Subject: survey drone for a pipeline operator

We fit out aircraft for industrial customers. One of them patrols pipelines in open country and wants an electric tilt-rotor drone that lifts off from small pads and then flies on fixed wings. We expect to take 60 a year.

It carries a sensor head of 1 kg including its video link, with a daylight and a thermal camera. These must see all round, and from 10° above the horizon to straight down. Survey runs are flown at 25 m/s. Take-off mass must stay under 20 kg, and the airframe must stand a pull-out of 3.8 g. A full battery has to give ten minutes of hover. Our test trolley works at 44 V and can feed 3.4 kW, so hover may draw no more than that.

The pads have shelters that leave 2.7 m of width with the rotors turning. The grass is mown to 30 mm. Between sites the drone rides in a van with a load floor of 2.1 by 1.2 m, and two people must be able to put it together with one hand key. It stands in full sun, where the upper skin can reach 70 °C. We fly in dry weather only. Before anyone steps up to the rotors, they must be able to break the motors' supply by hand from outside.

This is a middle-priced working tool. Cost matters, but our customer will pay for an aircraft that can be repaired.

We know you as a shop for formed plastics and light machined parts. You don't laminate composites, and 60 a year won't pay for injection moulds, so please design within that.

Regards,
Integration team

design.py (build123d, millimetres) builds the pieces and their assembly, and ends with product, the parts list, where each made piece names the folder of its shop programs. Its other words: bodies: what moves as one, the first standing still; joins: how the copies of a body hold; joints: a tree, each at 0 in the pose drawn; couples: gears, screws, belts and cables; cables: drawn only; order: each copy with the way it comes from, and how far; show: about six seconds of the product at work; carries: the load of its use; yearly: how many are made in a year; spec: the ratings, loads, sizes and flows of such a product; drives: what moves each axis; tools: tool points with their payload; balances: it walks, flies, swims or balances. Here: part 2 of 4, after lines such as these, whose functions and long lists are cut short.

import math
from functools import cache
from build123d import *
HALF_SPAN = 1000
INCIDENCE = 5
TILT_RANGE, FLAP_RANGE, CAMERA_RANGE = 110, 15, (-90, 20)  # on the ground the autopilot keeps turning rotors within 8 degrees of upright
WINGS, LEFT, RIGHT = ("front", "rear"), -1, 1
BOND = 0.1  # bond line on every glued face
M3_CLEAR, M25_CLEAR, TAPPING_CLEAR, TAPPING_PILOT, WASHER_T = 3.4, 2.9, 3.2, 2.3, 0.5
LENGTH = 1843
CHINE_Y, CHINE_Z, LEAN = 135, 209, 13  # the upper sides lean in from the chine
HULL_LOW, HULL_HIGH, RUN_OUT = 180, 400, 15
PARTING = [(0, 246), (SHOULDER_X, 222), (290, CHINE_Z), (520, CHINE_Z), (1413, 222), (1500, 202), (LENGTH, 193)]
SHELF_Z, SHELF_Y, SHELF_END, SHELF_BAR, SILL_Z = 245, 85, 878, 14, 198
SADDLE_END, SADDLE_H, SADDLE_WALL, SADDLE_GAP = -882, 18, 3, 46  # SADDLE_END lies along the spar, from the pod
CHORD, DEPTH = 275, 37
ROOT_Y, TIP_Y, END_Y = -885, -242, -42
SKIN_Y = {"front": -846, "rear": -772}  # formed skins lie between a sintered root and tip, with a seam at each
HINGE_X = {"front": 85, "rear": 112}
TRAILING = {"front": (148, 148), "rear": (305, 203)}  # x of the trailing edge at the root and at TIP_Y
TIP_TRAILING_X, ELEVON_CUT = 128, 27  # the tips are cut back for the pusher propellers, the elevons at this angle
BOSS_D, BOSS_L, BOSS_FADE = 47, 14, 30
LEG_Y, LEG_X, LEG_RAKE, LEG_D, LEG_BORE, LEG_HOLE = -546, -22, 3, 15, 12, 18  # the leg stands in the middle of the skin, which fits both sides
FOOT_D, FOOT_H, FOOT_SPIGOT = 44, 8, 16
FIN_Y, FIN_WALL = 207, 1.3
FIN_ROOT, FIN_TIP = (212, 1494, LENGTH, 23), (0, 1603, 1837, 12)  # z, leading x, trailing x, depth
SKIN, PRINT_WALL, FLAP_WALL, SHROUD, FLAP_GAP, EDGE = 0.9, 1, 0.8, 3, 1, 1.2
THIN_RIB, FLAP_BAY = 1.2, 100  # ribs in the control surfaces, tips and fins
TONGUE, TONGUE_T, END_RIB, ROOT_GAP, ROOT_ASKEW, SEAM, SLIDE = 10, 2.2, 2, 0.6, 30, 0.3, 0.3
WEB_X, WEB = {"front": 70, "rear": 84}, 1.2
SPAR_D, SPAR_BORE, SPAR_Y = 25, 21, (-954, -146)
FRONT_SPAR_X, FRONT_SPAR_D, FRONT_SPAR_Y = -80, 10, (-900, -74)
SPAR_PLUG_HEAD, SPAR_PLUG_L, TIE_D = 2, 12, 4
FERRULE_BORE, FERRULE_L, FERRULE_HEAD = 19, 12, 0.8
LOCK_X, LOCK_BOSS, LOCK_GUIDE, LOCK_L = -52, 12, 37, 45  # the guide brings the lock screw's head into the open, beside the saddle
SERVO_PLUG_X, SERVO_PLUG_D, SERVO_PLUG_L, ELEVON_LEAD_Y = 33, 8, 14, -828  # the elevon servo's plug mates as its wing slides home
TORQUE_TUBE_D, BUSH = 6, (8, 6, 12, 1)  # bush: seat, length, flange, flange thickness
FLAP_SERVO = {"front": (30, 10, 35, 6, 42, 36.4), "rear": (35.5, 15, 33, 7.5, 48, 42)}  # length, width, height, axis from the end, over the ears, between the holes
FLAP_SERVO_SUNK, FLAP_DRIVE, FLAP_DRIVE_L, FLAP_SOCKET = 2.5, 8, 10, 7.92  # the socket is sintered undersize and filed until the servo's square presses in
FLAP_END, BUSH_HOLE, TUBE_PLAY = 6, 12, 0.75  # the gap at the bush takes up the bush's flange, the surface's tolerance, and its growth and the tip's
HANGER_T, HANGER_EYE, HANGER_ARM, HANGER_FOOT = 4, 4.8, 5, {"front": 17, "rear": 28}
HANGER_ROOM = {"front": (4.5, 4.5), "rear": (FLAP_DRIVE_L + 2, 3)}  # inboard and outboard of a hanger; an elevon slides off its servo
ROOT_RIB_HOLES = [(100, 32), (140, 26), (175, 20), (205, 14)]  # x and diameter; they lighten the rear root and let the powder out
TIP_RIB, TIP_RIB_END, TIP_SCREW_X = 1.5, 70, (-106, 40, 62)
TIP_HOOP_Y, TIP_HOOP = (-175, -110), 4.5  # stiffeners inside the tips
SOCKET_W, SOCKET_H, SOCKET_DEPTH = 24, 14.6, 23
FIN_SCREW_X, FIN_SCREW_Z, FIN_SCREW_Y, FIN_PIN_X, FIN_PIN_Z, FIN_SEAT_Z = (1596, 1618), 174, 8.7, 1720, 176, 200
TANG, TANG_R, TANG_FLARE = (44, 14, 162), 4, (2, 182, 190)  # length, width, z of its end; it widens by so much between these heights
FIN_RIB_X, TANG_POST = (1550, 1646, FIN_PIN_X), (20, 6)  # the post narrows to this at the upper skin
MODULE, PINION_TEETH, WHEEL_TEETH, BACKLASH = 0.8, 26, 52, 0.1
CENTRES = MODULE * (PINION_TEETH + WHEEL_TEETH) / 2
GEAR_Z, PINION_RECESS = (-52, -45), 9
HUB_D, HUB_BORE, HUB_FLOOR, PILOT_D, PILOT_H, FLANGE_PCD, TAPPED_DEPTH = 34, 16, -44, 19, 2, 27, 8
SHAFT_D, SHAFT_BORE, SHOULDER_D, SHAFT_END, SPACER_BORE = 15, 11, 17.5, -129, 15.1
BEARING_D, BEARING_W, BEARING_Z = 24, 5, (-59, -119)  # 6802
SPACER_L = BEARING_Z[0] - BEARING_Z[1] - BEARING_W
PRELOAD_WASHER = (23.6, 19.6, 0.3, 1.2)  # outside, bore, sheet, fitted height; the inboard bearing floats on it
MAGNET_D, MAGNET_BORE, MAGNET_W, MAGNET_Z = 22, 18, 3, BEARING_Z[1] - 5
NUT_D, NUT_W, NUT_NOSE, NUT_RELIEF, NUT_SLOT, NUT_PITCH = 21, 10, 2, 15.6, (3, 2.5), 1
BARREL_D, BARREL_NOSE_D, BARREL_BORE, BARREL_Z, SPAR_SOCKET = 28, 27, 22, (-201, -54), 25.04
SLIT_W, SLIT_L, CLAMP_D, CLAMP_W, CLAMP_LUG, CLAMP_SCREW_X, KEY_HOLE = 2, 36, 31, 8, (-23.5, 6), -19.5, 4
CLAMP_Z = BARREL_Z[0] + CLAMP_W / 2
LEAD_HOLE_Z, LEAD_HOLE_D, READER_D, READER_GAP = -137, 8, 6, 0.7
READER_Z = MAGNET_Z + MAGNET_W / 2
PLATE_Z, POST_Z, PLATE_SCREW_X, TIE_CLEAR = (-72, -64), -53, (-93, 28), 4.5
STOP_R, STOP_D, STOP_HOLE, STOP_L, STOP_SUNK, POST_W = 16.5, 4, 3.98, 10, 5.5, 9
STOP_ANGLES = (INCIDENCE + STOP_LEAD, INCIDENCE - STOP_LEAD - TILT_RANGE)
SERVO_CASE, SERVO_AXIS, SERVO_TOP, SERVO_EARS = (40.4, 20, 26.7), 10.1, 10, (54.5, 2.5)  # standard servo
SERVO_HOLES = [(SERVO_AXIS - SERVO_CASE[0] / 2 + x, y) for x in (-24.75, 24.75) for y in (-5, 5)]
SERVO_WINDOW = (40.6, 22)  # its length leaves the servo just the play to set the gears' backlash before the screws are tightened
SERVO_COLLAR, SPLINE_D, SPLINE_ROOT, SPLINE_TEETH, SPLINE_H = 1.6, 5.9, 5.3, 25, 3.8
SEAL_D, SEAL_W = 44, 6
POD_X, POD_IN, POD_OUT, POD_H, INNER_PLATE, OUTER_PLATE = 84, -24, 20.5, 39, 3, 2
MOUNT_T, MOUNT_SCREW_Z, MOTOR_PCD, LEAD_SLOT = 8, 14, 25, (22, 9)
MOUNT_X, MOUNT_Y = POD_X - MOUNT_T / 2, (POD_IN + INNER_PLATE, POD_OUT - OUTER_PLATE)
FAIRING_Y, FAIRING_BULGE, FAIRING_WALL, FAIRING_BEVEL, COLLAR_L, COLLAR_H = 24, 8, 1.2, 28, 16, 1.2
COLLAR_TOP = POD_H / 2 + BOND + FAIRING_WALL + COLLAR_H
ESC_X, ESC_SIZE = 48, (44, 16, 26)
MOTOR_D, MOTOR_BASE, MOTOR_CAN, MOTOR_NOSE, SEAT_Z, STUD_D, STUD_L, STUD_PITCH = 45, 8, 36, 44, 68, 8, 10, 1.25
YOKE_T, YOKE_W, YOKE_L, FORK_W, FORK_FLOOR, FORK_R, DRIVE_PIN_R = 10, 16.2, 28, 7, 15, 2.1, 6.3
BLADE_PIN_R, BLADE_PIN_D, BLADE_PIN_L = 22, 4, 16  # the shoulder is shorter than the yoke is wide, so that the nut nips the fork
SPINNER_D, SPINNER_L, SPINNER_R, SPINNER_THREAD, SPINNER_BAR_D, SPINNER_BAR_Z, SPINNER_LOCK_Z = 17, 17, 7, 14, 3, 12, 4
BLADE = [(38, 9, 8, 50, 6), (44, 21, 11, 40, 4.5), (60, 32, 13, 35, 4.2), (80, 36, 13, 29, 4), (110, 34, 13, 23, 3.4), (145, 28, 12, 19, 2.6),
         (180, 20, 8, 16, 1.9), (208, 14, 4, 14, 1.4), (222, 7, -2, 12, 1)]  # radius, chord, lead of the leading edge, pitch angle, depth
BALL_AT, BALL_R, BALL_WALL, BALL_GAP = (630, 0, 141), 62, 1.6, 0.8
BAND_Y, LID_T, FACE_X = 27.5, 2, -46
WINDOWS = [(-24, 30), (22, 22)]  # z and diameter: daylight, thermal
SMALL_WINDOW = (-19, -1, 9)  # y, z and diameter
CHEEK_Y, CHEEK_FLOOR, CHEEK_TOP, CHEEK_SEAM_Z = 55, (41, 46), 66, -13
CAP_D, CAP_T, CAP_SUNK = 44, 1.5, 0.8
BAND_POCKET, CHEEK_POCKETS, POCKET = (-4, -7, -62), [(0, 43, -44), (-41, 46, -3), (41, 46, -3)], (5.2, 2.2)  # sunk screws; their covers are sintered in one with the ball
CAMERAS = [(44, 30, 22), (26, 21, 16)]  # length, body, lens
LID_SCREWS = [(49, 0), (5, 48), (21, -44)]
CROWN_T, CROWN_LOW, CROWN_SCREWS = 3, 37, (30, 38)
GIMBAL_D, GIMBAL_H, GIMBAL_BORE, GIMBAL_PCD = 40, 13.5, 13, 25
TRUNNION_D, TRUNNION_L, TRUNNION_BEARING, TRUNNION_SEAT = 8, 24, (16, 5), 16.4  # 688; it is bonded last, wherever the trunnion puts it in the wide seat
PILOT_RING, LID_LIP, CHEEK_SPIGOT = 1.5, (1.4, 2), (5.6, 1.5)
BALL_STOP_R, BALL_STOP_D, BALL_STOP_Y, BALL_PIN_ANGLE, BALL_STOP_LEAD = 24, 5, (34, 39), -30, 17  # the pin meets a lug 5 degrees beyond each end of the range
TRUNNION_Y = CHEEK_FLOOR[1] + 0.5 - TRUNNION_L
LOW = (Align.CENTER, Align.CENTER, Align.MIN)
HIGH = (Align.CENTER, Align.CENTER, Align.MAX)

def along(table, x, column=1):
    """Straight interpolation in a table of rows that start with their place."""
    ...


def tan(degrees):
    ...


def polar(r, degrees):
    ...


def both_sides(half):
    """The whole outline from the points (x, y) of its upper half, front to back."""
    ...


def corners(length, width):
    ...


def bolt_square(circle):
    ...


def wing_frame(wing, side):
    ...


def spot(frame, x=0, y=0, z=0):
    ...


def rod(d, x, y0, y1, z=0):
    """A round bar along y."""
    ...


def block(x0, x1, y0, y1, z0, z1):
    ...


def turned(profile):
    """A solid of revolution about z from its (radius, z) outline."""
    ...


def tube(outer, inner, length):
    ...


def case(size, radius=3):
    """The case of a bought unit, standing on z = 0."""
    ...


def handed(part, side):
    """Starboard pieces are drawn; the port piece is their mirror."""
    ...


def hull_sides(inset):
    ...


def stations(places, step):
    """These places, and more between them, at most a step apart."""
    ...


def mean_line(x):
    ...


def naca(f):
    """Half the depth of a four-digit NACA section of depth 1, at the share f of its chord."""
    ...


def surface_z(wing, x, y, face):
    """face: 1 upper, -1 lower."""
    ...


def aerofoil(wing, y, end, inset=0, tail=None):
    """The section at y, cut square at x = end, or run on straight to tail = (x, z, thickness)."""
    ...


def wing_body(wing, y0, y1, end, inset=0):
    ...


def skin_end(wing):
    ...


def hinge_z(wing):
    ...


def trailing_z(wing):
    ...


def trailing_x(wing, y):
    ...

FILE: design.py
def hinge_hanger(wing):
    """Bonded on the web; its eye, on the hinge line z, carries the control surface's tube."""
    reach, foot = HINGE_X[wing] - WEB_X[wing] - WEB - BOND, HANGER_FOOT[wing]
    with BuildPart() as hanger:
        with BuildSketch():
            Polygon(*both_sides([(1 - reach, foot / 2), (5 - reach, HANGER_ARM / 2), (0, HANGER_ARM / 2)]), align=None)
            Circle(HANGER_EYE)
            Circle(TORQUE_TUBE_D / 2 + BOND, mode=Mode.SUBTRACT)
        extrude(amount=HANGER_T / 2, both=True)
        with Locations((-reach, 0)):
            Box(1.5, foot, 3 * HANGER_T, align=(Align.MIN, Align.CENTER, Align.CENTER))
    return hanger.part


def make_flaperon_hanger():
    return hinge_hanger("front")


def make_elevon_hanger():
    return hinge_hanger("rear")


def make_main_spar():
    return tube(SPAR_D, SPAR_BORE, SPAR_Y[1] - SPAR_Y[0])


def make_front_spar():
    return tube(FRONT_SPAR_D, FRONT_SPAR_D - 2, FRONT_SPAR_Y[1] - FRONT_SPAR_Y[0])


def make_spar_plug():
    """Bonded in the front spar's end, on z = 0; the screw that holds the wing tip goes into it."""
    spigot, head = FRONT_SPAR_D / 2 - 1 - BOND / 2, FRONT_SPAR_D / 2 - BOND
    return turned([(TIE_D / 2, -SPAR_PLUG_L), (spigot - 0.4, -SPAR_PLUG_L), (spigot, 0.4 - SPAR_PLUG_L), (spigot, 0), (head, 0), (head, SPAR_PLUG_HEAD), (TIE_D / 2, SPAR_PLUG_HEAD)])


def ferrule_profile():
    """(radius, z) of the outside, from the spigot's end to the head's."""
    spigot, head = (SPAR_BORE - BOND) / 2, SPAR_D / 2 - 2 * BOND
    return [(spigot - 0.3, -FERRULE_L), (spigot, 0.3 - FERRULE_L), (spigot, 0), (head, 0), (head, FERRULE_HEAD)]


def make_spar_ferrule():
    """Bonded in each end of a main spar: it backs the wall, and keeps the leads off the cut carbon."""
    bore = FERRULE_BORE / 2
    return turned([(bore, -FERRULE_L), *ferrule_profile(), (bore + 0.6, FERRULE_HEAD), (bore, FERRULE_HEAD - 0.6)])


def tongue(wing, y0, y1):
    """The lip under the skins' end: bonded at the root, pushed in at the tip."""
    inset = SKIN + 1.5 * BOND
    return wing_body(wing, y0, y1, WEB_X[wing] - 0.3, inset) - wing_body(wing, y0 - 1, y1 + 1, WEB_X[wing] + 1, inset + TONGUE_T)


def spar_bores(y0, y1, play):
    return [rod(SPAR_D + play, 0, y0, y1), rod(FRONT_SPAR_D + play, FRONT_SPAR_X, y0, y1)]


def hinge_frame(wing, y, outboard):
    """On the hinge line at y, x along the control surface, z pointing outboard or inboard."""
    droop = math.degrees(math.atan2(hinge_z(wing) - trailing_z(wing), TRAILING[wing][0] - HINGE_X[wing]))
    return Pos(HINGE_X[wing], y, hinge_z(wing)) * Rot(0, droop, 0) * Rot(-90 * outboard, 0, 0)


def servo_pocket(wing):
    """The room for a control-surface servo under a wall whose face is z = 0, with its pilot holes."""
    length, width, height, axis, ears, holes = FLAP_SERVO[wing]
    with BuildPart() as pocket:
        with Locations((axis - length / 2, 0)):
            Box(length + 0.6, width + 0.6, 2 * (height + 12))
            with Locations((0, 0, -FLAP_SERVO_SUNK - 2)):
                Box(ears + 0.6, width - 1.4, 2 * TONGUE, align=LOW)
            with GridLocations(holes, 0, 2, 1):
                Cylinder(0.85, 12, align=HIGH)
    return pocket.part


def root_body(wing):
    return Solid.make_loft([aerofoil(wing, y, skin_end(wing), 0, (trailing_x(wing, y), trailing_z(wing), EDGE)) for y in (ROOT_Y, SKIN_Y[wing])], ruled=True)


def tang_section(z, length, width):
    with BuildSketch(Plane.XY.offset(z)) as section:
        with Locations((sum(FIN_SCREW_X) / 2, FIN_Y)):
            RectangleRounded(length, width, TANG_R * width / TANG[1])
    return section.sketch.face().outer_wire()


def fin_tang(grow):
    """The fins are the rear feet, so the tang is rounded, and flares into the wing."""
    (length, width, end), (flare, z0, z1) = TANG, TANG_FLARE
    rows = ((end - grow, grow - 0.8), (end + 1, grow), (z0, grow), (z1, grow + flare), (FIN_SEAT_Z - 5, grow + flare))
    return Solid.make_loft([tang_section(z, length + 2 * more, width + 2 * more) for z, more in rows], ruled=True)


def fin_pin(d, z0, z1):
    return Solid.make_cylinder(d / 2, z1 - z0, Plane((FIN_PIN_X, FIN_Y, z0)))


def tang_frame():
    """A tapered post from the fin's tang to the upper skin, and a web that leads its side loads into both ribs, with a hole for the servo's lead."""
    into_wing = wing_frame("rear", RIGHT).inverse()
    x = spot(into_wing, sum(FIN_SCREW_X) / 2, FIN_Y, FIN_SEAT_Z).X
    inside = wing_body("rear", CHINE_Y + 5 - HALF_SPAN, SKIN_Y["rear"] - 1, skin_end("rear"), PRINT_WALL / 2)
    post = Solid.make_loft([tang_section(FIN_SEAT_Z - 6, *TANG[:2]), tang_section(SHELF_Z, *TANG_POST)], ruled=True)
    web = block(x - END_RIB / 2, x + END_RIB / 2, ROOT_Y, 0, -50, 50) - Pos(x, ELEVON_LEAD_Y) * Rot(0, 0, 90) * rod(14, 0, -5, 5)
    return [inside & (into_wing * post), inside & web]


@cache
def wing_root(wing):
    """The fairing between fuselage and skins, with the root rib, the lock's boss and the inner end of the hinge."""
    y, into_wing = SKIN_Y[wing], wing_frame(wing, RIGHT).inverse()
    inner_rib = CHINE_Y + 4 - HALF_SPAN
    with BuildPart() as root:
        add(root_body(wing))
        if wing == "front":
            add(wing_body(wing, ROOT_Y - 1, y - END_RIB - 1, WEB_X[wing], PRINT_WALL), mode=Mode.SUBTRACT)
        else:
            room = lambda y0, y1: Solid.make_loft([aerofoil(wing, at, skin_end(wing), PRINT_WALL, (TRAILING[wing][0] - 20, trailing_z(wing), 3.4)) for at in (y0, y1)], ruled=True)
            add([room(ROOT_Y - 1, inner_rib), room(inner_rib + END_RIB, y - END_RIB)], mode=Mode.SUBTRACT)
            servo = hinge_frame(wing, y, 1) * Rot(0, 0, 180)  # it lies aft of the hinge, where it can be drawn out past the web
            add([servo * block(-38, 17, -10, 10, -14, -1), into_wing * fin_tang(0), into_wing * fin_pin(9, 190, 206), *tang_frame()])
        add(into_wing * (hull_sides(-ROOT_GAP) & block(0, 2 * LENGTH, 0, CHINE_Y + 1, 0, HULL_HIGH)), mode=Mode.SUBTRACT)
        add([tongue(wing, y - 1, y + TONGUE), rod(LOCK_BOSS, LOCK_X, SADDLE_END, inner_rib + 12), rod(SPAR_D + 3, 0, inner_rib, y + TONGUE), rod(FRONT_SPAR_D + 3, FRONT_SPAR_X, inner_rib, y + TONGUE)])
        add([*spar_bores(ROOT_Y, TIP_Y, 2 * BOND), rod(6, LOCK_X, ROOT_Y, SADDLE_END + 14)], mode=Mode.SUBTRACT)
        if wing == "front":
            add(rod(BUSH[0], HINGE_X[wing], y - BUSH_HOLE, y + 1, hinge_z(wing)), mode=Mode.SUBTRACT)
        else:
            add(rod(LOCK_BOSS, SERVO_PLUG_X, SADDLE_END, inner_rib + END_RIB + 1))
            add([servo * servo_pocket(wing), into_wing * fin_pin(4 + SLIDE, 180, 202), rod(22, -30, ROOT_Y, TIP_Y), rod(SERVO_PLUG_D + BOND, SERVO_PLUG_X, ROOT_Y, inner_rib + 10),
                 *[rod(d, x, ROOT_Y, inner_rib + 10, trailing_z(wing)) for x, d in ROOT_RIB_HOLES], *[into_wing * rod(TAPPING_PILOT, x, FIN_Y - 10, FIN_Y + 10, FIN_SCREW_Z) for x in FIN_SCREW_X]], mode=Mode.SUBTRACT)
    return root.part


def make_front_root(side):
    return handed(wing_root("front"), side)


def make_rear_root(side):
    """Drawn askew, as it lies in the powder bed."""
    with BuildPart() as root:
        add(handed(wing_root("rear"), side), rotation=(0, ROOT_ASKEW, 0))
    return root.part


def tip_boss(inset):
    r = BOSS_D / 2 - inset
    return Rot(-90, 0, 0) * turned([(0, END_Y + inset), (r, END_Y + inset), (r, END_Y - BOSS_L), (r - 10, END_Y - BOSS_L - BOSS_FADE), (0, END_Y - BOSS_L - BOSS_FADE)])


def tip_bosses():
    """The faces that the tip rib and the tilt plate are screwed on."""
    return [(x, END_Y - TIP_RIB, mean_line(x)) for x in TIP_SCREW_X] + [(x, PLATE_Z[0], 0) for x in PLATE_SCREW_X]


@cache
def wing_tip(wing):
    """The outer bay of a wing, with the round boss over the tilt gear and the outer end of the hinge. It slides off the spars with its drive."""
    tail = (TIP_TRAILING_X, mean_line(TIP_TRAILING_X), 4)
    with BuildPart() as tip:
        loft([Face(aerofoil(wing, y, skin_end(wing), 0, tail)) for y in (TIP_Y, END_Y)], ruled=True)
        add(tip_boss(0))
        add(Solid.make_loft([aerofoil(wing, y, skin_end(wing), PRINT_WALL, (TIP_TRAILING_X - 4, tail[1], 3.4)) for y in (TIP_Y + END_RIB, END_Y - TIP_RIB)], ruled=True), mode=Mode.SUBTRACT)
        extrude(Face(aerofoil(wing, END_Y, TIP_RIB_END, PRINT_WALL + 0.1)), amount=TIP_RIB + 1, dir=(0, -1, 0), mode=Mode.SUBTRACT)
        add(tip_boss(PRINT_WALL + 0.1), mode=Mode.SUBTRACT)
        for y in TIP_HOOP_Y:
            hoop = wing_body(wing, y, y + THIN_RIB, skin_end(wing) - 2, PRINT_WALL / 2)
            add(hoop.cut(wing_body(wing, y - 1, y + 3, skin_end(wing), TIP_HOOP), rod(CLAMP_D + 0.6, 0, y - 1, y + 3)))
        for x, y, z in tip_bosses():
            add([rod(7, x, y - 12, y, z), block(x - 0.75, x + 0.75, y - 12, y, *(surface_z(wing, x, y, face) - face * 0.5 for face in (-1, 1)))])
        add([tongue(wing, TIP_Y - TONGUE, TIP_Y + 1), rod(SPAR_D + 3, 0, TIP_Y - TONGUE, TIP_Y + 20), rod(FRONT_SPAR_D + 3, FRONT_SPAR_X, TIP_Y - TONGUE, TIP_Y + 20)])
        if wing == "front":
            add(hinge_frame(wing, TIP_Y, -1) * block(-33, 14, -6.2, 6.2, -14, -1))
            add(hinge_frame(wing, TIP_Y, -1) * servo_pocket(wing), mode=Mode.SUBTRACT)
        else:
            add(rod(BUSH[0] + 4, HINGE_X[wing], TIP_Y + 1, TIP_Y + BUSH_HOLE + 2, hinge_z(wing)))
            add(rod(BUSH[0], HINGE_X[wing], TIP_Y - 1, TIP_Y + BUSH_HOLE, hinge_z(wing)), mode=Mode.SUBTRACT)
        with Locations((CLAMP_SCREW_X, CLAMP_Z, 0)):
            Cylinder(KEY_HOLE / 2, DEPTH, align=LOW, mode=Mode.SUBTRACT)  # in the top, for the clamp's key; taped over
        add([*spar_bores(TIP_Y - 20, TIP_Y + 30, SLIDE), rod(20, -44, TIP_Y - 20, TIP_Y + 30), *[rod(TAPPING_PILOT, x, y - 13, y + 1, z) for x, y, z in tip_bosses()]], mode=Mode.SUBTRACT)
    return tip.part


def make_front_tip(side):
    return handed(wing_tip("front"), side)


def make_rear_tip(side):
    return handed(wing_tip("rear"), side)


def make_tip_rib():
    with BuildPart() as rib:
        with BuildSketch():
            add(Rot(-90, 0, 0) * Pos(0, -END_Y, 0) * Face(aerofoil("front", END_Y, TIP_RIB_END - 0.3, PRINT_WALL + 0.35)))
            Circle(BOSS_D / 2 - PRINT_WALL - 0.35)
            Circle(HUB_D / 2 + 0.6, mode=Mode.SUBTRACT)
            with Locations(*[(x, mean_line(x)) for x in TIP_SCREW_X]):
                Circle(TAPPING_CLEAR / 2, mode=Mode.SUBTRACT)
        extrude(amount=TIP_RIB)
    return rib.part


def flap_span(wing):
    """The ends of a control surface, which its servo locates."""
    inner, outer = (FLAP_END, FLAP_GAP) if wing == "front" else (FLAP_GAP, FLAP_END)
    return SKIN_Y[wing] + inner, TIP_Y - outer


def hangers(wing):
    y0, y1 = flap_span(wing)
    return [y0 + (y1 - y0) * k / 3 for k in (1, 2)]


def flap_section(wing, y, inset):
    """A round nose and a wedge, across the hinge line z."""
    r = (surface_z(wing, skin_end(wing), y, 1) - mean_line(skin_end(wing))) - SKIN - 0.8
    length = trailing_x(wing, y) - HINGE_X[wing]
    half = math.degrees(math.asin((r - EDGE / 2) / length))
    x, h = polar(r - inset, 90 - half)
    end = length - (3 * inset / 2) / tan(half)
    edge = h - (end - x) * tan(half)
    with BuildSketch(Plane.XY.offset(y)) as section:
        with BuildLine():
            ThreePointArc((x, h), (inset - r, 0), (x, -h))
            Polyline((x, -h), (end, -edge), (end, edge), (x, h))
        make_face()
    return section.sketch


def elevon_cut(by):
    """What lies beyond the slanted outer end of an elevon, and so much within it."""
    return Pos(TIP_TRAILING_X - HINGE_X["rear"], 0, flap_span("rear")[1]) * Rot(0, ELEVON_CUT, 0) * block(-20, 200, -50, 50, -by, 100)


def hanger_notch():
    """A fan in the nose, which stays under the skins' shroud."""
    r = HANGER_EYE + 0.5
    with BuildSketch() as notch:
        Circle(r)
        Polygon(*both_sides([(-30, r + 23 * tan(FLAP_RANGE)), (-7, r), (0, r)]), align=None)
    return notch.sketch


def flap_half(wing, y0, y1, drive_at):
    """Half a control surface: a hollow wedge with ribs round the hinge tube, and a notch between two of them for a hanger.
    At the end drive_at is the square socket for the servo; a half without one ends slanted."""
    joint, hanger = y1 if drive_at == y0 else y0, next(y for y in hangers(wing) if y0 < y < y1)
    notch = [hanger + way * (HANGER_T / 2 + room) for way, room in zip((-1, 1), HANGER_ROOM[wing])]
    ribs = stations([y0, notch[0] - THIN_RIB / 2], FLAP_BAY)[1:] + stations([notch[1] + THIN_RIB / 2, y1], FLAP_BAY)[:-1]
    with BuildPart() as flap:
        loft([flap_section(wing, y, 0) for y in (y0, y1)], ruled=True)
        if not drive_at:
            add(elevon_cut(0), mode=Mode.SUBTRACT)
        for a, b in zip([y0 + END_RIB, *(y + THIN_RIB / 2 for y in ribs)], [*(y - THIN_RIB / 2 for y in ribs), y1 - END_RIB]):
            room = loft([flap_section(wing, y, FLAP_WALL) for y in (a, b)], ruled=True, mode=Mode.PRIVATE)
            add(room if drive_at else room - elevon_cut(END_RIB), mode=Mode.SUBTRACT)
        with Locations((0, 0, y0 + 8 if joint == y1 else y1 - 8)):
            Cylinder(7.2, 15)
        with Locations((0, 0, (y0 + y1) / 2)):
            Cylinder(TORQUE_TUBE_D / 2 + BOND, y1 - y0, mode=Mode.SUBTRACT)
        extrude(Pos(0, 0, notch[0]) * hanger_notch(), amount=notch[1] - notch[0], dir=(0, 0, 1), mode=Mode.SUBTRACT)
        with Locations(*[(20, 0, y) for y in (*ribs, joint)]):
            Box(14, 6, 3 * END_RIB, mode=Mode.SUBTRACT)  # lets the powder out
        if drive_at:
            with Locations((0, 0, drive_at)):
                Box(FLAP_SOCKET, FLAP_SOCKET, 2 * (FLAP_DRIVE_L + 1), mode=Mode.SUBTRACT)
    return flap.part


def flap_middle(wing):
    return sum(flap_span(wing)) / 2


def make_flaperon_half():
    return flap_half("front", flap_middle("front") + BOND / 2, flap_span("front")[1], flap_span("front")[1])


def make_elevon_inner_half():
    return flap_half("rear", flap_span("rear")[0], flap_middle("rear") - BOND / 2, flap_span("rear")[0])


def make_elevon_outer_half():
    return flap_half("rear", flap_middle("rear") + BOND / 2, flap_span("rear")[1], None)


def torque_tube_span(wing):
    """The tube is the hinge's pin: trimmed to its wing, slid in last, and shut in between the servo's square and the floor of the bush's hole."""
    (y0, y1), socket, bush = flap_span(wing), FLAP_DRIVE_L + TUBE_PLAY, BUSH_HOLE - TUBE_PLAY
    return (SKIN_Y[wing] - bush, y1 - socket) if wing == "front" else (y0 + socket, TIP_Y + bush)


def make_torque_tube(wing):
    y0, y1 = torque_tube_span(wing)
    return tube(TORQUE_TUBE_D, TORQUE_TUBE_D - 2, y1 - y0)


def make_hinge_bush():
    seat, length, flange, t = BUSH
    bore = TORQUE_TUBE_D / 2 + 0.03
    return turned([(bore, t), (flange / 2, t), (flange / 2, 0), (seat / 2, 0), (seat / 2, t - length), (bore, t - length)])


def make_flap_servo_case(wing):
    length, width, height, axis, ears, holes = FLAP_SERVO[wing]
    with BuildPart() as servo:
        with Locations((axis - length / 2, 0)):
            Box(length, width, height, align=HIGH)
            Box(ears, width - 2, 2, align=HIGH)
            with GridLocations(holes, 0, 2, 1):
                Cylinder(1.2, 2, align=HIGH, mode=Mode.SUBTRACT)
        Cylinder(2.55, 6, align=HIGH, mode=Mode.SUBTRACT)
    return servo.part


def make_flap_servo_output():
    with BuildPart() as output:
        with Locations((0, 0, -5.95)):
            Cylinder(2.5, 10, align=LOW)
        with Locations((0, 0, FLAP_SERVO_SUNK + FLAP_GAP)):
            Box(FLAP_DRIVE, FLAP_DRIVE, FLAP_DRIVE_L, align=LOW)
        chamfer(output.edges().group_by(Axis.Z)[-1], 0.8)
    return output.part


def leg_frame():
    """In wing coordinates: on the leg's axis at the height of the spar."""
    return Pos(0, LEG_Y, 0) * Rot(0, LEG_RAKE - INCIDENCE, 0) * Pos(LEG_X, 0, 0)


def leg_end():
    """Where the leg's tube ends on its foot, along its axis."""
    return -round(spot(wing_frame("front", RIGHT) * leg_frame()).Z / math.cos(math.radians(LEG_RAKE)) - FOOT_H, 1)


def make_leg_socket():
    """Lies across the spar z; the leg enters from -y."""
    with BuildPart() as socket:
        with BuildSketch():
            Circle(SOCKET_H)
            Polygon(*both_sides([(LEG_X - 11, SOCKET_H), (0, SOCKET_H)]), align=None)
            Circle(SPAR_D / 2 + BOND / 2, mode=Mode.SUBTRACT)
        extrude(amount=SOCKET_W / 2, both=True)
        add(rod(LEG_D + BOND, LEG_X, -SOCKET_H, SOCKET_DEPTH - SOCKET_H), mode=Mode.SUBTRACT)
    return socket.part


def make_leg():
    return tube(LEG_D, LEG_BORE, SOCKET_DEPTH - SOCKET_H - leg_end())


def foot_profile():
    """(radius, z) from the spigot's end to the middle of the sole."""
    spigot, r = LEG_BORE / 2 - BOND / 2, FOOT_D / 2
    return [(spigot - 1, FOOT_SPIGOT), (spigot, FOOT_SPIGOT - 1), (spigot, 0), (LEG_D / 2 + 1, 0), (r - 1, -3), (r, -4), (r, 2.5 - FOOT_H), (r - 1, 1.5 - FOOT_H), (4, -FOOT_H)]


def make_foot():
    return turned([(0, FOOT_SPIGOT), *foot_profile(), (0, -FOOT_H)])


def fin_section(z, inset):
    row = lambda column: along([FIN_TIP, FIN_ROOT], z, column)
    x0, x1, depth = row(1) + 2.5 * inset, row(2) - 22 * inset, row(3) - 2 * inset
    shares = [(k / 10) ** 2 for k in range(11)]
    sides = [Edge.make_spline([Vector(x0 + (x1 - x0) * f, FIN_Y + face * (depth * naca(f) + f * EDGE / 3), z) for f in shares], parameters=list(range(11))) for face in (1, -1)]
    return Face(Wire([sides[0], Edge.make_line(sides[0] @ 1, sides[1] @ 1), sides[1]]))


@cache
def starboard_fin():
    with BuildPart() as fin:
        loft([fin_section(z, 0) for z in (FIN_TIP[0], FIN_ROOT[0])], ruled=True)
        room = loft([fin_section(z, FIN_WALL) for z in (FIN_TIP[0] + 4, FIN_ROOT[0] + 1)], ruled=True, mode=Mode.PRIVATE)
        ribs = [block(x - THIN_RIB / 2, x + THIN_RIB / 2, 0, 300, 12, 300) for x in FIN_RIB_X]
        blocks = [block(FIN_SCREW_X[0] - 16, FIN_SCREW_X[1] + 16, 0, 300, TANG[2] - 2.5, 300), block(FIN_PIN_X - 5, FIN_PIN_X + 5, 0, 300, FIN_PIN_Z - 4, 300)]
        add(room.cut(*ribs, *blocks), mode=Mode.SUBTRACT)
        add(wing_frame("rear", RIGHT) * Pos(0, 0, -BOND) * root_body("rear"), mode=Mode.SUBTRACT)
        add(block(FIN_ROOT[1] - 1, LENGTH + 1, 0, 300, FIN_SEAT_Z + 1, 300), mode=Mode.SUBTRACT)
        add(block(FIN_PIN_X, LENGTH + 1, 0, 300, PARTING[-1][1], 300), mode=Mode.SUBTRACT)
        add([fin_tang(SLIDE / 2), fin_pin(4 + BOND, FIN_PIN_Z, 200), *[rod(d, x, FIN_Y + y, FIN_Y + 20, FIN_SCREW_Z) for x in FIN_SCREW_X for d, y in ((TAPPING_CLEAR, 0), (6.2, FIN_SCREW_Y))]], mode=Mode.SUBTRACT)
    return fin.part


def make_fin(side):
    return handed(starboard_fin(), side)


# ======================================================================== tilt drive
def gear_outline(teeth):
    """Involute teeth of 20 degrees, with a tooth on +x."""
    pitch, step = MODULE * teeth / 2, 360 / teeth
    base, root, tip = pitch * math.cos(math.radians(20)), pitch - 1.25 * MODULE, pitch + MODULE
    involute = lambda r: math.degrees(math.sqrt(max(r / base, 1) ** 2 - 1) - math.acos(min(base / r, 1)))
    half = lambda r: math.degrees((math.pi * MODULE - BACKLASH) / 4 / pitch) + involute(pitch) - involute(r)
    flanks = [Edge.make_three_point_arc(*[polar(r, way * half(r)) for r in (root, pitch, tip)]) for way in (-1, 1)]
    lands = [Edge.make_line(polar(tip, -half(tip)), polar(tip, half(tip))), Edge.make_line(polar(root, half(root)), polar(root, step - half(root)))]
    return Face(Wire([edge.rotate(Axis.Z, k * step) for k in range(teeth) for edge in (flanks[0], lands[0], flanks[1], lands[1])]))


def spline_points(grow):
    """The 25-tooth spline of a standard servo."""
    return [polar((SPLINE_ROOT if k % 2 else SPLINE_D) / 2 + grow, 180 * k / SPLINE_TEETH) for k in range(2 * SPLINE_TEETH)]


def shaft_profile():
    """(radius, z) of the tilt shaft's outside, from the pilot to the threaded end."""
    tip, seat, face = MODULE * (WHEEL_TEETH + 2) / 2, SHAFT_D / 2, BEARING_Z[0] + BEARING_W
    return [(PILOT_D / 2 - 0.5, POD_IN + PILOT_H), (PILOT_D / 2, POD_IN + PILOT_H - 0.5), (PILOT_D / 2, POD_IN), (HUB_D / 2 - 0.5, POD_IN), (HUB_D / 2, POD_IN - 0.5), (HUB_D / 2, GEAR_Z[1]),
            (tip, GEAR_Z[1]), (tip, GEAR_Z[0]), (SHOULDER_D / 2, GEAR_Z[0]), (SHOULDER_D / 2, face), (seat, face), (seat, SHAFT_END + 0.7), (seat - 0.7, SHAFT_END)]


def stop_holes(side):
    return [polar(STOP_R, side * angle) for angle in STOP_ANGLES]


def make_tilt_shaft():
    """Pod flange, gear wheel and hollow shaft in one piece, with holes for the stop pins of either side."""
    step = (HUB_BORE - SHAFT_BORE) / 2 * tan(31)
    with BuildPart() as shaft:
        add(turned([*shaft_profile(), (SHAFT_BORE / 2, SHAFT_END), (SHAFT_BORE / 2, HUB_FLOOR - step), (HUB_BORE / 2, HUB_FLOOR), (HUB_BORE / 2, POD_IN + PILOT_H)]))
        with BuildSketch(Plane.XY.offset(GEAR_Z[0])):
            Circle(BOSS_D / 2)
            add(gear_outline(WHEEL_TEETH), mode=Mode.SUBTRACT)
        extrude(amount=GEAR_Z[1] - GEAR_Z[0], mode=Mode.SUBTRACT)
        with Locations(*[(x, y, GEAR_Z[0]) for side in (LEFT, RIGHT) for x, y in stop_holes(side)]):
            Cylinder(STOP_HOLE / 2, STOP_SUNK, align=LOW, mode=Mode.SUBTRACT)
        with Locations(*[(x, y, POD_IN) for x, y in bolt_square(FLANGE_PCD)]):
            Cylinder(1.5, TAPPED_DEPTH, align=HIGH, mode=Mode.SUBTRACT)
    return shaft.part


def spline_top():
    return PLATE_Z[1] + SERVO_TOP + SERVO_COLLAR + SPLINE_H


def make_pinion():
    with BuildPart() as pinion:
        with BuildSketch(Plane.XY.offset(GEAR_Z[0])):
            add(gear_outline(PINION_TEETH))
            Polygon(*spline_points(0.01), align=None, mode=Mode.SUBTRACT)
        extrude(amount=GEAR_Z[1] - GEAR_Z[0])
        with Locations((0, 0, spline_top())):
            Cylinder(PINION_RECESS / 2, 10, align=LOW, mode=Mode.SUBTRACT)
    return pinion.part


def barrel_profiles():
    """(radius, z) of the barrel's outside and of its bore, from the outboard end."""
    (z0, z1), floor, shoulder = BARREL_Z, SPAR_Y[1] + 1, BEARING_Z[1] + BEARING_W + PRELOAD_WASHER[3]
    nose, pressed, sliding, socket = (BARREL_NOSE_D - 0.05) / 2, BEARING_D / 2 - 0.006, BEARING_D / 2 + 0.015, SPAR_SOCKET / 2
    outside = [(nose - 0.4, z1), (nose, z1 - 0.8), (nose, PLATE_Z[0]), (BARREL_D / 2, PLATE_Z[0]), (BARREL_D / 2, z0 + CLAMP_W), (nose, z0 + CLAMP_W), (nose, z0 + 0.3), (nose - 0.2, z0)]
    bore = [(pressed + 0.3, z1), (pressed, z1 - 0.3), (pressed, BEARING_Z[0]), (BARREL_BORE / 2, BEARING_Z[0]), (BARREL_BORE / 2, shoulder), (sliding, shoulder),
            (sliding, BEARING_Z[1] - 0.5), (sliding + 0.1, BEARING_Z[1] - 1), (sliding + 0.1, floor), (socket, floor), (socket, z0 + 0.5), (socket + 0.3, z0)]
    return outside, bore


def make_tilt_barrel():
    outside, bore = barrel_profiles()
    with BuildPart() as barrel:
        add(turned(outside + bore[::-1]))
        with Locations(Pos(0, 0, LEAD_HOLE_Z) * Rot(0, 90, 0)):
            Cylinder(LEAD_HOLE_D / 2, 2 * BARREL_D, mode=Mode.SUBTRACT)
        with Locations(Pos(0, 0, READER_Z) * Rot(0, 90, 0)):
            Cylinder(READER_D / 2 + BOND / 2, BARREL_D, align=LOW, mode=Mode.SUBTRACT)
        with BuildSketch(Plane.YZ):
            with Locations((0, BARREL_Z[0])):
                SlotOverall(2 * SLIT_L, SLIT_W, rotation=90)
        extrude(amount=-BARREL_D, mode=Mode.SUBTRACT)
    return barrel.part


def clamp_outline():
    x, y = CLAMP_LUG
    with BuildSketch() as outline:
        Circle(CLAMP_D / 2)
        with Locations((x / 2, 0)):
            RectangleRounded(-x, 2 * y, 1)
        fillet([v for v in outline.vertices() if abs(math.hypot(v.X, v.Y) - CLAMP_D / 2) < 0.01 and v.X < 0], 3.1)
    return outline.sketch


def make_spar_clamp():
    """Draws the barrel's slit end shut on the main spar."""
    with BuildPart() as clamp:
        with BuildSketch():
            add(clamp_outline())
            Circle(BARREL_NOSE_D / 2, mode=Mode.SUBTRACT)
            Rectangle(CLAMP_D, SLIT_W, align=(Align.MAX, Align.CENTER), mode=Mode.SUBTRACT)
        extrude(amount=CLAMP_W)
        add([rod(M3_CLEAR, CLAMP_SCREW_X, 0, CLAMP_D, CLAMP_W / 2), rod(3, CLAMP_SCREW_X, -CLAMP_D, 0, CLAMP_W / 2)], mode=Mode.SUBTRACT)
    return clamp.part


def plate_outline():
    with BuildSketch() as outline:
        Polygon(*both_sides([(PLATE_SCREW_X[0] - 5, 5), (FRONT_SPAR_X + 10, 13), (-22, 13), (-10, 15.4), (9, 15.4), (PLATE_SCREW_X[1] + 5, 4)]), align=None)
        fillet(outline.vertices(), 4)
    return outline.sketch


def servo_window():
    with BuildSketch() as window:
        with Locations((SERVO_AXIS - SERVO_CASE[0] / 2 - CENTRES, 0)):
            RectangleRounded(*SERVO_WINDOW, 2.1)
    return window.sketch


def stop_post():
    with BuildSketch() as post:
        with Locations((STOP_R + 1, 0)):
            RectangleRounded(7, POST_W, 1)
    return post.sketch


def make_tilt_plate():
    with BuildPart() as plate:
        with BuildSketch(Plane.XY.offset(PLATE_Z[0])):
            add(plate_outline())
            add(servo_window(), mode=Mode.SUBTRACT)
            Circle(BARREL_NOSE_D / 2, mode=Mode.SUBTRACT)
            with Locations((FRONT_SPAR_X, 0)):
                Circle(TIE_CLEAR / 2, mode=Mode.SUBTRACT)
            with Locations(*[(x, 0) for x in PLATE_SCREW_X]):
                Circle(TAPPING_CLEAR / 2, mode=Mode.SUBTRACT)
            with Locations(*[(x - CENTRES, y) for x, y in SERVO_HOLES]):
                Circle(1.5, mode=Mode.SUBTRACT)
        extrude(amount=PLATE_Z[1] - PLATE_Z[0])
        extrude(Pos(0, 0, PLATE_Z[1]) * stop_post(), amount=POST_Z - PLATE_Z[1])
    return plate.part

def locknut_profile():
    """(radius, z) of the outside, from the nose that bears on the inner ring, over the magnet's seat, to the slotted face."""
    nose, seat, r, step = SHOULDER_D / 2, (MAGNET_BORE - BOND) / 2, NUT_D / 2, NUT_W - NUT_NOSE - MAGNET_W
    return [(nose, NUT_W), (nose, NUT_W - 1), (seat, NUT_W - 1.5), (seat, step), (r, step), (r, 0.4), (r - 0.4, 0)]


def make_tilt_locknut():
    """Its nose is relieved over the end of the shaft's thread; a tube key turns it by the slot."""
    with BuildPart() as nut:
        add(turned([*locknut_profile(), (SHAFT_D / 2, 0), (SHAFT_D / 2, NUT_W - NUT_NOSE), (NUT_RELIEF / 2, NUT_W - NUT_NOSE), (NUT_RELIEF / 2, NUT_W)]))
        Box(NUT_D, *NUT_SLOT, align=LOW, mode=Mode.SUBTRACT)
    return nut.part


def make_preload_washer():
    outside, bore, sheet, height = PRELOAD_WASHER
    wave = lambda d: Edge.make_spline([(*polar(d / 2, angle), (height - sheet) / 2 * (1 + math.cos(math.radians(3 * angle)))) for angle in range(0, 360, 10)], periodic=True)
    with BuildPart() as washer:
        extrude(Face.make_surface_from_curves(wave(bore), wave(outside)), amount=sheet, dir=(0, 0, 1))
    return washer.part


def make_bearing_spacer():
    """Between the inner rings, so that the locknut clamps them without loading the balls."""
    return turned([(SPACER_BORE / 2, 0), (SHOULDER_D / 2, 0), (SHOULDER_D / 2, SPACER_L), (SPACER_BORE / 2 + 0.3, SPACER_L), (SPACER_BORE / 2, SPACER_L - 0.5)])


def make_bearing_ring(bore, outside, width, outer):
    split_at = bore + (outside - bore) * 0.325
    return tube(outside, split_at + 0.1, width) if outer else tube(split_at, bore, width)


def make_encoder_magnet():
    return tube(MAGNET_D, MAGNET_BORE, MAGNET_W)


def make_encoder_reader():
    nose = (MAGNET_D - BARREL_D) / 2 + READER_GAP
    return turned([(0, nose), (READER_D / 2, nose), (READER_D / 2, 0), (4, 0), (4, 8), (0, 8)])


def make_v_ring():
    """Drawn free: it is stretched onto the hub, and its lip is pressed on the tip rib."""
    r = 0.97 * HUB_D / 2
    return turned([(r, SEAL_W), (r + 4, SEAL_W), (r + 4, 2.5), (r + 2.5, 2.2), (SEAL_D / 2, 0.7), (SEAL_D / 2, -0.4), (SEAL_D / 2 - 1.5, -0.4), (r, 2)])


def make_shaft_liner():
    return tube(SHAFT_BORE - BOND, SHAFT_BORE - 1, HUB_FLOOR - 2 - SHAFT_END)


def make_lead_bush():
    r = LEAD_HOLE_D / 2
    return turned([(r - 0.7, -2.6), (r, -2.6), (r, 0), (r + 1, 0), (r + 1, 1), (r - 0.7, 1)])


def make_tilt_servo_case():
    length, width, down = SERVO_CASE
    with BuildPart() as servo:
        with Locations((SERVO_AXIS - length / 2, 0, -down)):
            add(case((length, width, down + SERVO_TOP), 1))
        with BuildSketch():
            with Locations((SERVO_AXIS - length / 2, 0)):
                RectangleRounded(SERVO_EARS[0], width, 1.6)
            with Locations(*SERVO_HOLES):
                Circle(M3_CLEAR / 2, mode=Mode.SUBTRACT)  # with their brass eyelets
        extrude(amount=SERVO_EARS[1])
        with Locations((0, 0, SERVO_TOP)):
            Cylinder(6.5, SERVO_COLLAR, align=LOW)
        with Locations((0, 0, SERVO_TOP + SERVO_COLLAR)):
            Cylinder(SPLINE_D / 2 + 0.05, 8, align=HIGH, mode=Mode.SUBTRACT)
    return servo.part


def make_tilt_servo_output():
    with BuildPart() as output:
        with Locations((0, 0, SERVO_TOP + SERVO_COLLAR)):
            Cylinder(SPLINE_D / 2, 7.95, align=HIGH)
        with BuildSketch(Plane.XY.offset(SERVO_TOP + SERVO_COLLAR)):
            Polygon(*spline_points(0), align=None)
        extrude(amount=SPLINE_H)
        with Locations((0, 0, SERVO_TOP + SERVO_COLLAR + SPLINE_H)):
            Cylinder(1.5, 7, align=HIGH, mode=Mode.SUBTRACT)
    return output.part


# ======================================================================== pods and rotors
def side_plate(inner):
    with BuildPart() as plate:
        with BuildSketch():
            RectangleRounded(2 * POD_X, POD_H, 1.5)
            with Locations(*corners(2 * MOUNT_X, 2 * MOUNT_SCREW_Z)):
                Circle(M3_CLEAR / 2, mode=Mode.SUBTRACT)
            if inner:
                Circle(PILOT_D / 2 + 0.1, mode=Mode.SUBTRACT)
                with Locations(*bolt_square(FLANGE_PCD)):
                    Circle(M3_CLEAR / 2, mode=Mode.SUBTRACT)
                with GridLocations(2 * ESC_X, 0, 2, 1):
                    RectangleRounded(50, 23, 5, mode=Mode.SUBTRACT)  # cooling air for the controllers
            else:
                RectangleRounded(40, 27, 4, mode=Mode.SUBTRACT)  # lets the key reach the flange screws
        extrude(amount=INNER_PLATE if inner else OUTER_PLATE)
    return plate.part


def make_pod_inner_plate():
    return side_plate(True)


def make_pod_outer_plate():
    return side_plate(False)


def mount_outline():
    """x is the pod's y, y its z."""
    with BuildSketch() as outline:
        with Locations((sum(MOUNT_Y) / 2, 0)):
            RectangleRounded(MOUNT_Y[1] - MOUNT_Y[0], POD_H, 1)
    return outline.sketch


def mount_edge_holes():
    """Tapped M3 from the edges, as (place, direction)."""
    return [((x, side * MOUNT_SCREW_Z, MOUNT_T / 2), (-math.copysign(1, x), 0, 0)) for x in MOUNT_Y for side in (-1, 1)] + [((0, POD_H / 2, MOUNT_T / 2), (0, -1, 0))]


def make_motor_mount():
    with BuildPart() as mount:
        with BuildSketch():
            add(mount_outline())
            SlotCenterToCenter(*LEAD_SLOT, mode=Mode.SUBTRACT)
            with Locations(*bolt_square(MOTOR_PCD)):
                Circle(M3_CLEAR / 2, mode=Mode.SUBTRACT)
        extrude(amount=MOUNT_T)
        add([Solid.make_cylinder(1.5, TAPPED_DEPTH, Plane(at, z_dir=way)) for at, way in mount_edge_holes()], mode=Mode.SUBTRACT)
    return mount.part


def fairing_body(inset):
    """Bulges outboard between the collars, and is bevelled underneath."""
    top, y = POD_H / 2 + BOND + FAIRING_WALL - inset, FAIRING_Y - inset
    x0, x1, y0 = POD_X - COLLAR_L, POD_X + inset, POD_IN - inset
    with BuildPart() as body:
        with BuildSketch():
            with BuildLine():
                ThreePointArc((-x0, y), (0, y + FAIRING_BULGE), (x0, y))
                Polyline((x0, y), (x1, y), (x1, y0), (-x1, y0), (-x1, y), (-x0, y))
            make_face()
        extrude(amount=top, both=True)
        chamfer([e for e in body.edges().group_by(Axis.Z)[-1] if (e @ 0.5).Y > y - 1], 2.6 - inset / 2)
        with BuildSketch(Plane.YZ):
            Polygon((y + 0.3, -top), (y + 0.3 + 2 * top * tan(FAIRING_BEVEL), top), (y + 40, top), (y + 40, -top), align=None)
        extrude(amount=POD_X, both=True, mode=Mode.SUBTRACT)
    return body.part


def make_pod_fairing():
    with BuildPart() as fairing:
        add(fairing_body(0))
        for x in (POD_X - COLLAR_L, -POD_X):
            with BuildSketch(Plane.YZ.offset(x)) as collar:
                Polygon((POD_IN, COLLAR_H - COLLAR_TOP), (FAIRING_Y + COLLAR_H, COLLAR_H - COLLAR_TOP), (FAIRING_Y + COLLAR_H, COLLAR_TOP), (POD_IN, COLLAR_TOP), align=None)  # flush underneath
                fillet(collar.vertices().group_by(Axis.X)[-1], 1)
            extrude(amount=COLLAR_L)
        add(fairing_body(FAIRING_WALL), mode=Mode.SUBTRACT)
        with Locations(*[(way * MOUNT_X, 0, COLLAR_TOP) for way in (-1, 1)]):
            Cylinder(M3_CLEAR / 2, 5, align=HIGH, mode=Mode.SUBTRACT)
    return fairing.part


def make_motor_controller():
    length, height, width = ESC_SIZE
    with BuildPart() as controller:
        add(case((length, width, height - 7), 2))
        with Locations(*[Pos(-length / 2 + 11, y, height - 5) * Rot(0, 90, 0) for y in (-6, 6)]):
            Cylinder(5, 20)  # capacitors
    return controller.part


def make_motor_base():
    with BuildPart() as base:
        Cylinder(MOTOR_D / 2 - 1, MOTOR_BASE, align=LOW)
        with Locations((0, 0, 5)):
            Cylinder(MOTOR_D / 2 - 2.5, MOTOR_BASE, align=LOW, mode=Mode.SUBTRACT)
        with Locations((0, 0, 2)):
            with PolarLocations(MOTOR_D / 2 - 2, 4):
                Box(12, 15, 4.5, align=LOW, mode=Mode.SUBTRACT)  # air inlets
        Cylinder(8, MOTOR_CAN - 2, align=LOW)  # bearing tube
        Cylinder(4.05, MOTOR_CAN, align=LOW, mode=Mode.SUBTRACT)
        with Locations(*bolt_square(MOTOR_PCD)):
            Cylinder(1.5, 5, align=LOW, mode=Mode.SUBTRACT)
    return base.part


def make_motor_stator():
    with BuildPart() as stator:
        with BuildSketch(Plane.XY.offset(MOTOR_BASE + 0.5)):
            Circle(19.5)
            Circle(8, mode=Mode.SUBTRACT)
            with PolarLocations(17, 12):
                Rectangle(12, 1.8, mode=Mode.SUBTRACT)  # between twelve coils
        extrude(amount=MOTOR_CAN - MOTOR_BASE - 3)
    return stator.part


def make_motor_bell():
    r = MOTOR_D / 2
    with BuildPart() as bell:
        add(turned([(0, 1), (4, 1), (4, MOTOR_CAN - 1.9), (7, MOTOR_CAN - 1.9), (7, MOTOR_NOSE - 4), (11, MOTOR_NOSE - 3), (19.9, MOTOR_CAN - 2), (19.9, MOTOR_BASE + 0.6), (r, MOTOR_BASE + 0.6), (r, MOTOR_CAN - 3),
                    (r - 1.5, MOTOR_CAN), (11, MOTOR_NOSE), (7, MOTOR_NOSE + 3), (6, MOTOR_NOSE + 8), (6, SEAT_Z - 6), (SPINNER_D / 2, SEAT_Z - 3), (SPINNER_D / 2, SEAT_Z),
                    (STUD_D / 2, SEAT_Z), (STUD_D / 2, SEAT_Z + YOKE_T + STUD_L), (0, SEAT_Z + YOKE_T + STUD_L)]))
        with Locations((0, 0, MOTOR_CAN - 3)):
            with PolarLocations(15, 6):
                Cylinder(4.3, 15, align=LOW, mode=Mode.SUBTRACT)  # air outlets
        with Locations(*[(way * DRIVE_PIN_R, 0, SEAT_Z) for way in (-1, 1)]):
            Cylinder(1, 3, align=LOW)
    return bell.part


def yoke_outline():
    with BuildSketch() as outline:
        RectangleRounded(2 * YOKE_L, YOKE_W, 1.5)
        Circle(SPINNER_D / 2 + 0.5)
        with GridLocations(2 * YOKE_L, 0, 2, 1):
            RectangleRounded(2 * (YOKE_L - FORK_FLOOR), FORK_W + 0.05, FORK_R, mode=Mode.SUBTRACT)
        fillet([v for v in outline.vertices() if abs(v.X) < SPINNER_D / 2 and abs(abs(v.Y) - YOKE_W / 2) < 0.01], 4)
    return outline.sketch


def make_yoke():
    with BuildPart() as yoke:
        with BuildSketch():
            add(yoke_outline())
            Circle(STUD_D / 2 + 0.025, mode=Mode.SUBTRACT)
            with GridLocations(2 * DRIVE_PIN_R, 0, 2, 1):
                Circle(1.05, mode=Mode.SUBTRACT)
        extrude(amount=YOKE_T)
        add([rod(BLADE_PIN_D + 0.02, way * BLADE_PIN_R, -YOKE_W, YOKE_W, YOKE_T / 2) for way in (-1, 1)], mode=Mode.SUBTRACT)
    return yoke.part


def make_spinner():
    r = SPINNER_D / 2
    with BuildPart() as spinner:
        with BuildSketch(Plane.XZ):
            with BuildLine():
                Polyline((0, SPINNER_L), (0, SPINNER_THREAD), (STUD_D / 2, SPINNER_THREAD), (STUD_D / 2, 0), (r, 0), (r, SPINNER_L - SPINNER_R))
                RadiusArc((r, SPINNER_L - SPINNER_R), (r - SPINNER_R, SPINNER_L), -SPINNER_R)
                Line((r - SPINNER_R, SPINNER_L), (0, SPINNER_L))
            make_face()
        revolve(axis=Axis.Z)
        add(rod(SPINNER_BAR_D, 0, -r, r, SPINNER_BAR_Z), mode=Mode.SUBTRACT)  # for a tommy bar
        with Locations((0, 0, SPINNER_LOCK_Z)):
            Cylinder(1.5, SPINNER_D, rotation=(0, 90, 0), align=LOW, mode=Mode.SUBTRACT)  # for the set screw that locks it
    return spinner.part


def blade_section(radius, chord, lead, angle, depth):
    """The blade lies along y, pulls towards -x and leads with its edge at -z."""
    point = lambda f, face: Vector(-(face * depth * naca(f) + face * 0.15 * f + 0.16 * chord * f * (1 - f)), 0, chord * f - lead).rotate(Axis.Y, angle) + Vector(0, radius, 0)
    sides = [Edge.make_spline([point((k / 6) ** 2, face) for k in range(7)], parameters=list(range(7))) for face in (1, -1)]
    return Face(Wire([sides[0], Edge.make_line(sides[0] @ 1, sides[1] @ 1), sides[1]]))


@cache
def clockwise_blade():
    """Its square heel stands on the fork's floor, so that it cannot swing into the wing."""
    heel = FORK_FLOOR + 0.05
    with BuildPart() as blade:
        with BuildSketch():
            with Locations((0, (BLADE_PIN_R + BLADE[0][0]) / 2)):
                SlotCenterToCenter(BLADE[0][0] - BLADE_PIN_R, YOKE_T - 1, rotation=90)
            with Locations((0, heel)):
                Rectangle(YOKE_T - 1, BLADE_PIN_R - heel, align=(Align.CENTER, Align.MIN))
            with Locations((0, BLADE_PIN_R)):
                Circle(BLADE_PIN_D / 2 + 0.025, mode=Mode.SUBTRACT)
        extrude(amount=FORK_W / 2, both=True)
        fillet(blade.edges().filter_by(Axis.X).group_by(Axis.Y)[0], FORK_R + 0.1)
        loft([blade_section(*row) for row in BLADE])
    return blade.part


def make_blade(side):
    with BuildPart() as blade:
        add(clockwise_blade())
        if side == RIGHT:
            mirror(about=Plane.XY, mode=Mode.REPLACE)
    return blade.part


# ======================================================================== camera turret
def ball(inset, y0, y1):
    """A slice of the ball between two planes of y, with its flat face."""
    return (Rot(90, 0, 0) * Solid.make_sphere(BALL_R - inset)) & block(FACE_X + inset * 2, BALL_R, y0, y1, -BALL_R, BALL_R)


def camera_x(index):
    """The front of a camera's body."""
    return FACE_X + 16 - 2 * index


def camera_screws():
    return [(camera_x(k) + x, z) for k, ((z, _), (length, _, _)) in enumerate(zip(WINDOWS, CAMERAS)) for x in (5, length - 5)]


def pocket_frame(way):
    """On the floor of a sunk screw's pocket, which lies that way from the ball's centre."""
    return Location(Plane(Vector(way).normalized() * (BALL_R - POCKET[1]), z_dir=way))


def pocket_boss():
    return turned([(0, -7.5), (2.5, -7.5), (4, -1), (4, 1.2), (0, 1.2)])


def pocket_hole():
    return turned([(0, -8), (0.85, -8), (0.85, 0), (POCKET[0] / 2, 0), (POCKET[0] / 2, 5), (0, 5)])


def pilot_ring():
    """Centres a gimbal motor."""
    return tube(GIMBAL_D + 3, GIMBAL_D + BOND, PILOT_RING)


def stop_peg(angle, y0, y1):
    x, z = polar(BALL_STOP_R, angle)
    return rod(BALL_STOP_D, x, y0, y1, z)


def make_turret_band():
    """The tilting middle of the ball: a cup with the windows, the cameras' pads, the trunnion's boss and the stop pin."""
    floor, rim = LID_T - BAND_Y, BAND_Y - LID_T
    with BuildPart() as band:
        add(ball(0, -BAND_Y, rim))
        add(ball(BALL_WALL, floor, BAND_Y), mode=Mode.SUBTRACT)
        add([rod(7, x, floor - 1, rim, z) for x, z in LID_SCREWS] + [rod(9, x, floor - 1, -CAMERAS[k // 2][1] / 2, z) for k, (x, z) in enumerate(camera_screws())])
        add(Rot(90, 0, 0) * turned([(0, TRUNNION_Y - 2), (9, TRUNNION_Y - 2), (9, BAND_Y), (5.2, CHEEK_FLOOR[0] - 1), (5.2, CHEEK_FLOOR[0]), (0, CHEEK_FLOOR[0])]))
        add([stop_peg(BALL_PIN_ANGLE, -BALL_STOP_Y[1], floor - 1), pocket_frame(BAND_POCKET) * pocket_boss()])
        add([rod(TRUNNION_D + BOND, 0, -BALL_R, -TRUNNION_Y), pocket_frame(BAND_POCKET) * pocket_hole()], mode=Mode.SUBTRACT)
        for y, z, d in [(0, *window) for window in WINDOWS] + [SMALL_WINDOW]:
            with Locations(Pos(FACE_X, y, z) * Rot(0, 90, 0)):
                Cylinder(d / 2 + BOND, 4, mode=Mode.SUBTRACT)
                Cylinder(d / 2 - 2, 10, mode=Mode.SUBTRACT)
        add([rod(TAPPING_PILOT, x, rim - 11, BAND_Y, z) for x, z in LID_SCREWS] + [rod(M25_CLEAR, x, -BAND_Y - 1, 0, z) for x, z in camera_screws()]
            + [rod(5.2, x, -BAND_Y - 8, -CAMERAS[k // 2][1] / 2 - 4, z) for k, (x, z) in enumerate(camera_screws())], mode=Mode.SUBTRACT)
        with Locations(Rot(0, -15, 0)):
            add(block(-0.4, 0.4, -BAND_Y - 1, BAND_Y, -BALL_R - 1, 0) - ball(0.5, -BAND_Y - 2, BAND_Y + 1), mode=Mode.SUBTRACT)  # the seam across the band
    return band.part


def make_turret_lid():
    rim = BAND_Y - LID_T
    mouth = math.sqrt((BALL_R - BALL_WALL) ** 2 - rim ** 2)
    with BuildPart() as lid:
        add(ball(0, rim, BAND_Y))
        for inset, mode in ((SLIDE / 2, Mode.ADD), (SLIDE / 2 + LID_LIP[0], Mode.SUBTRACT)):  # the lip that centres it in the band
            add(rod(2 * (mouth - inset), 0, rim - LID_LIP[1], rim) & block(FACE_X + 2 * BALL_WALL + inset, BALL_R, 0, BALL_R, -BALL_R, BALL_R), mode=mode)
        add(Pos(0, BAND_Y, 0) * Rot(-90, 0, 0) * pilot_ring())
        add([rod(TAPPING_CLEAR, x, 0, BALL_R, z) for x, z in LID_SCREWS] + [rod(M25_CLEAR, x, 0, BALL_R, z) for x, z in bolt_square(GIMBAL_PCD)] + [rod(GIMBAL_BORE, 0, 0, BALL_R)], mode=Mode.SUBTRACT)
    return lid.part


def turret_body(inset, top):
    r = BALL_R - inset
    with BuildPart() as body:
        with BuildSketch(Plane.XZ):
            with BuildLine():
                RadiusArc((0, -r), (r, 0), -r)
                Polyline((r, 0), (r, top), (0, top), (0, -r))
            make_face()
        revolve(axis=Axis.Z)
    return body.part


def cap_outline(grow):
    """Round, and cut off along the cheek's seam."""
    with BuildSketch() as outline:
        Circle(CAP_D / 2 + grow)
        with Locations((0, CHEEK_SEAM_Z - grow)):
            Rectangle(2 * CAP_D, CAP_D, align=(Align.CENTER, Align.MAX), mode=Mode.SUBTRACT)
    return outline.sketch


def make_turret_cheek():
    """One arm of the yoke; the same piece takes the tilt motor on one side, and the bearing and the band's stop pin on the other."""
    inner, seat = BAND_Y + BALL_GAP, CHEEK_Y - CAP_SUNK - CAP_T - BOND
    lugs = [180 - BALL_PIN_ANGLE + end + way * BALL_STOP_LEAD for end, way in zip(CAMERA_RANGE, (-1, 1))]
    with BuildPart() as cheek:
        add(turret_body(0, CHEEK_TOP) & block(-BALL_R, BALL_R, inner, CHEEK_Y, -BALL_R, CHEEK_TOP))
        add(turret_body(BALL_WALL, CHEEK_TOP - 2) & block(-BALL_R, BALL_R, 0, CHEEK_Y - BALL_WALL, -BALL_R, CHEEK_TOP), mode=Mode.SUBTRACT)
        add([rod(CAP_D + 3, 0, CHEEK_FLOOR[0], CHEEK_Y - 1), *[stop_peg(angle, BALL_STOP_Y[0], CHEEK_Y - 1) for angle in lugs], *[pocket_frame(way) * pocket_boss() for way in CHEEK_POCKETS]])
        add(Pos(0, CHEEK_FLOOR[0], 0) * Rot(90, 0, 0) * pilot_ring() - block(-2.5, 2.5, 0, BALL_R, 0, BALL_R))  # open for the motor's lead
        with Locations(*[(way * CROWN_SCREWS[0], CROWN_SCREWS[1], CHEEK_TOP) for way in (-1, 1)]):
            Cylinder(3.5, 12, align=HIGH)
            Cylinder(CHEEK_SPIGOT[0] / 2, CHEEK_SPIGOT[1], align=LOW)
            Cylinder(TAPPING_PILOT / 2, 24, mode=Mode.SUBTRACT)
        for y, grow in ((CHEEK_FLOOR[1], -1.4), (seat, 0.2)):
            extrude(Plane.XZ.offset(-y) * cap_outline(grow), amount=BALL_R, dir=(0, 1, 0), mode=Mode.SUBTRACT)
        add([rod(TRUNNION_SEAT, 0, 0, BALL_R), *[rod(M25_CLEAR, x, 0, BALL_R, z) for x, z in bolt_square(GIMBAL_PCD)], *[pocket_frame(way) * pocket_hole() for way in CHEEK_POCKETS],
             block(-3, 3, CHEEK_FLOOR[1], seat - 0.8, 15, 26), block(-5, 5, inner - 1, 48, CHEEK_TOP - 4, CHEEK_TOP + 1)], mode=Mode.SUBTRACT)
        add(block(-BALL_R, BALL_R, 0, BALL_R, CHEEK_SEAM_Z - 1, CHEEK_SEAM_Z) - (turret_body(0.5, CHEEK_TOP) & block(-BALL_R, BALL_R, -1, CHEEK_Y - 0.5, -BALL_R, 0)), mode=Mode.SUBTRACT)  # the seam under the cap
    return cheek.part


def make_turret_cap():
    with BuildPart() as cap:
        extrude(cap_outline(0), amount=CAP_T)
    return cap.part
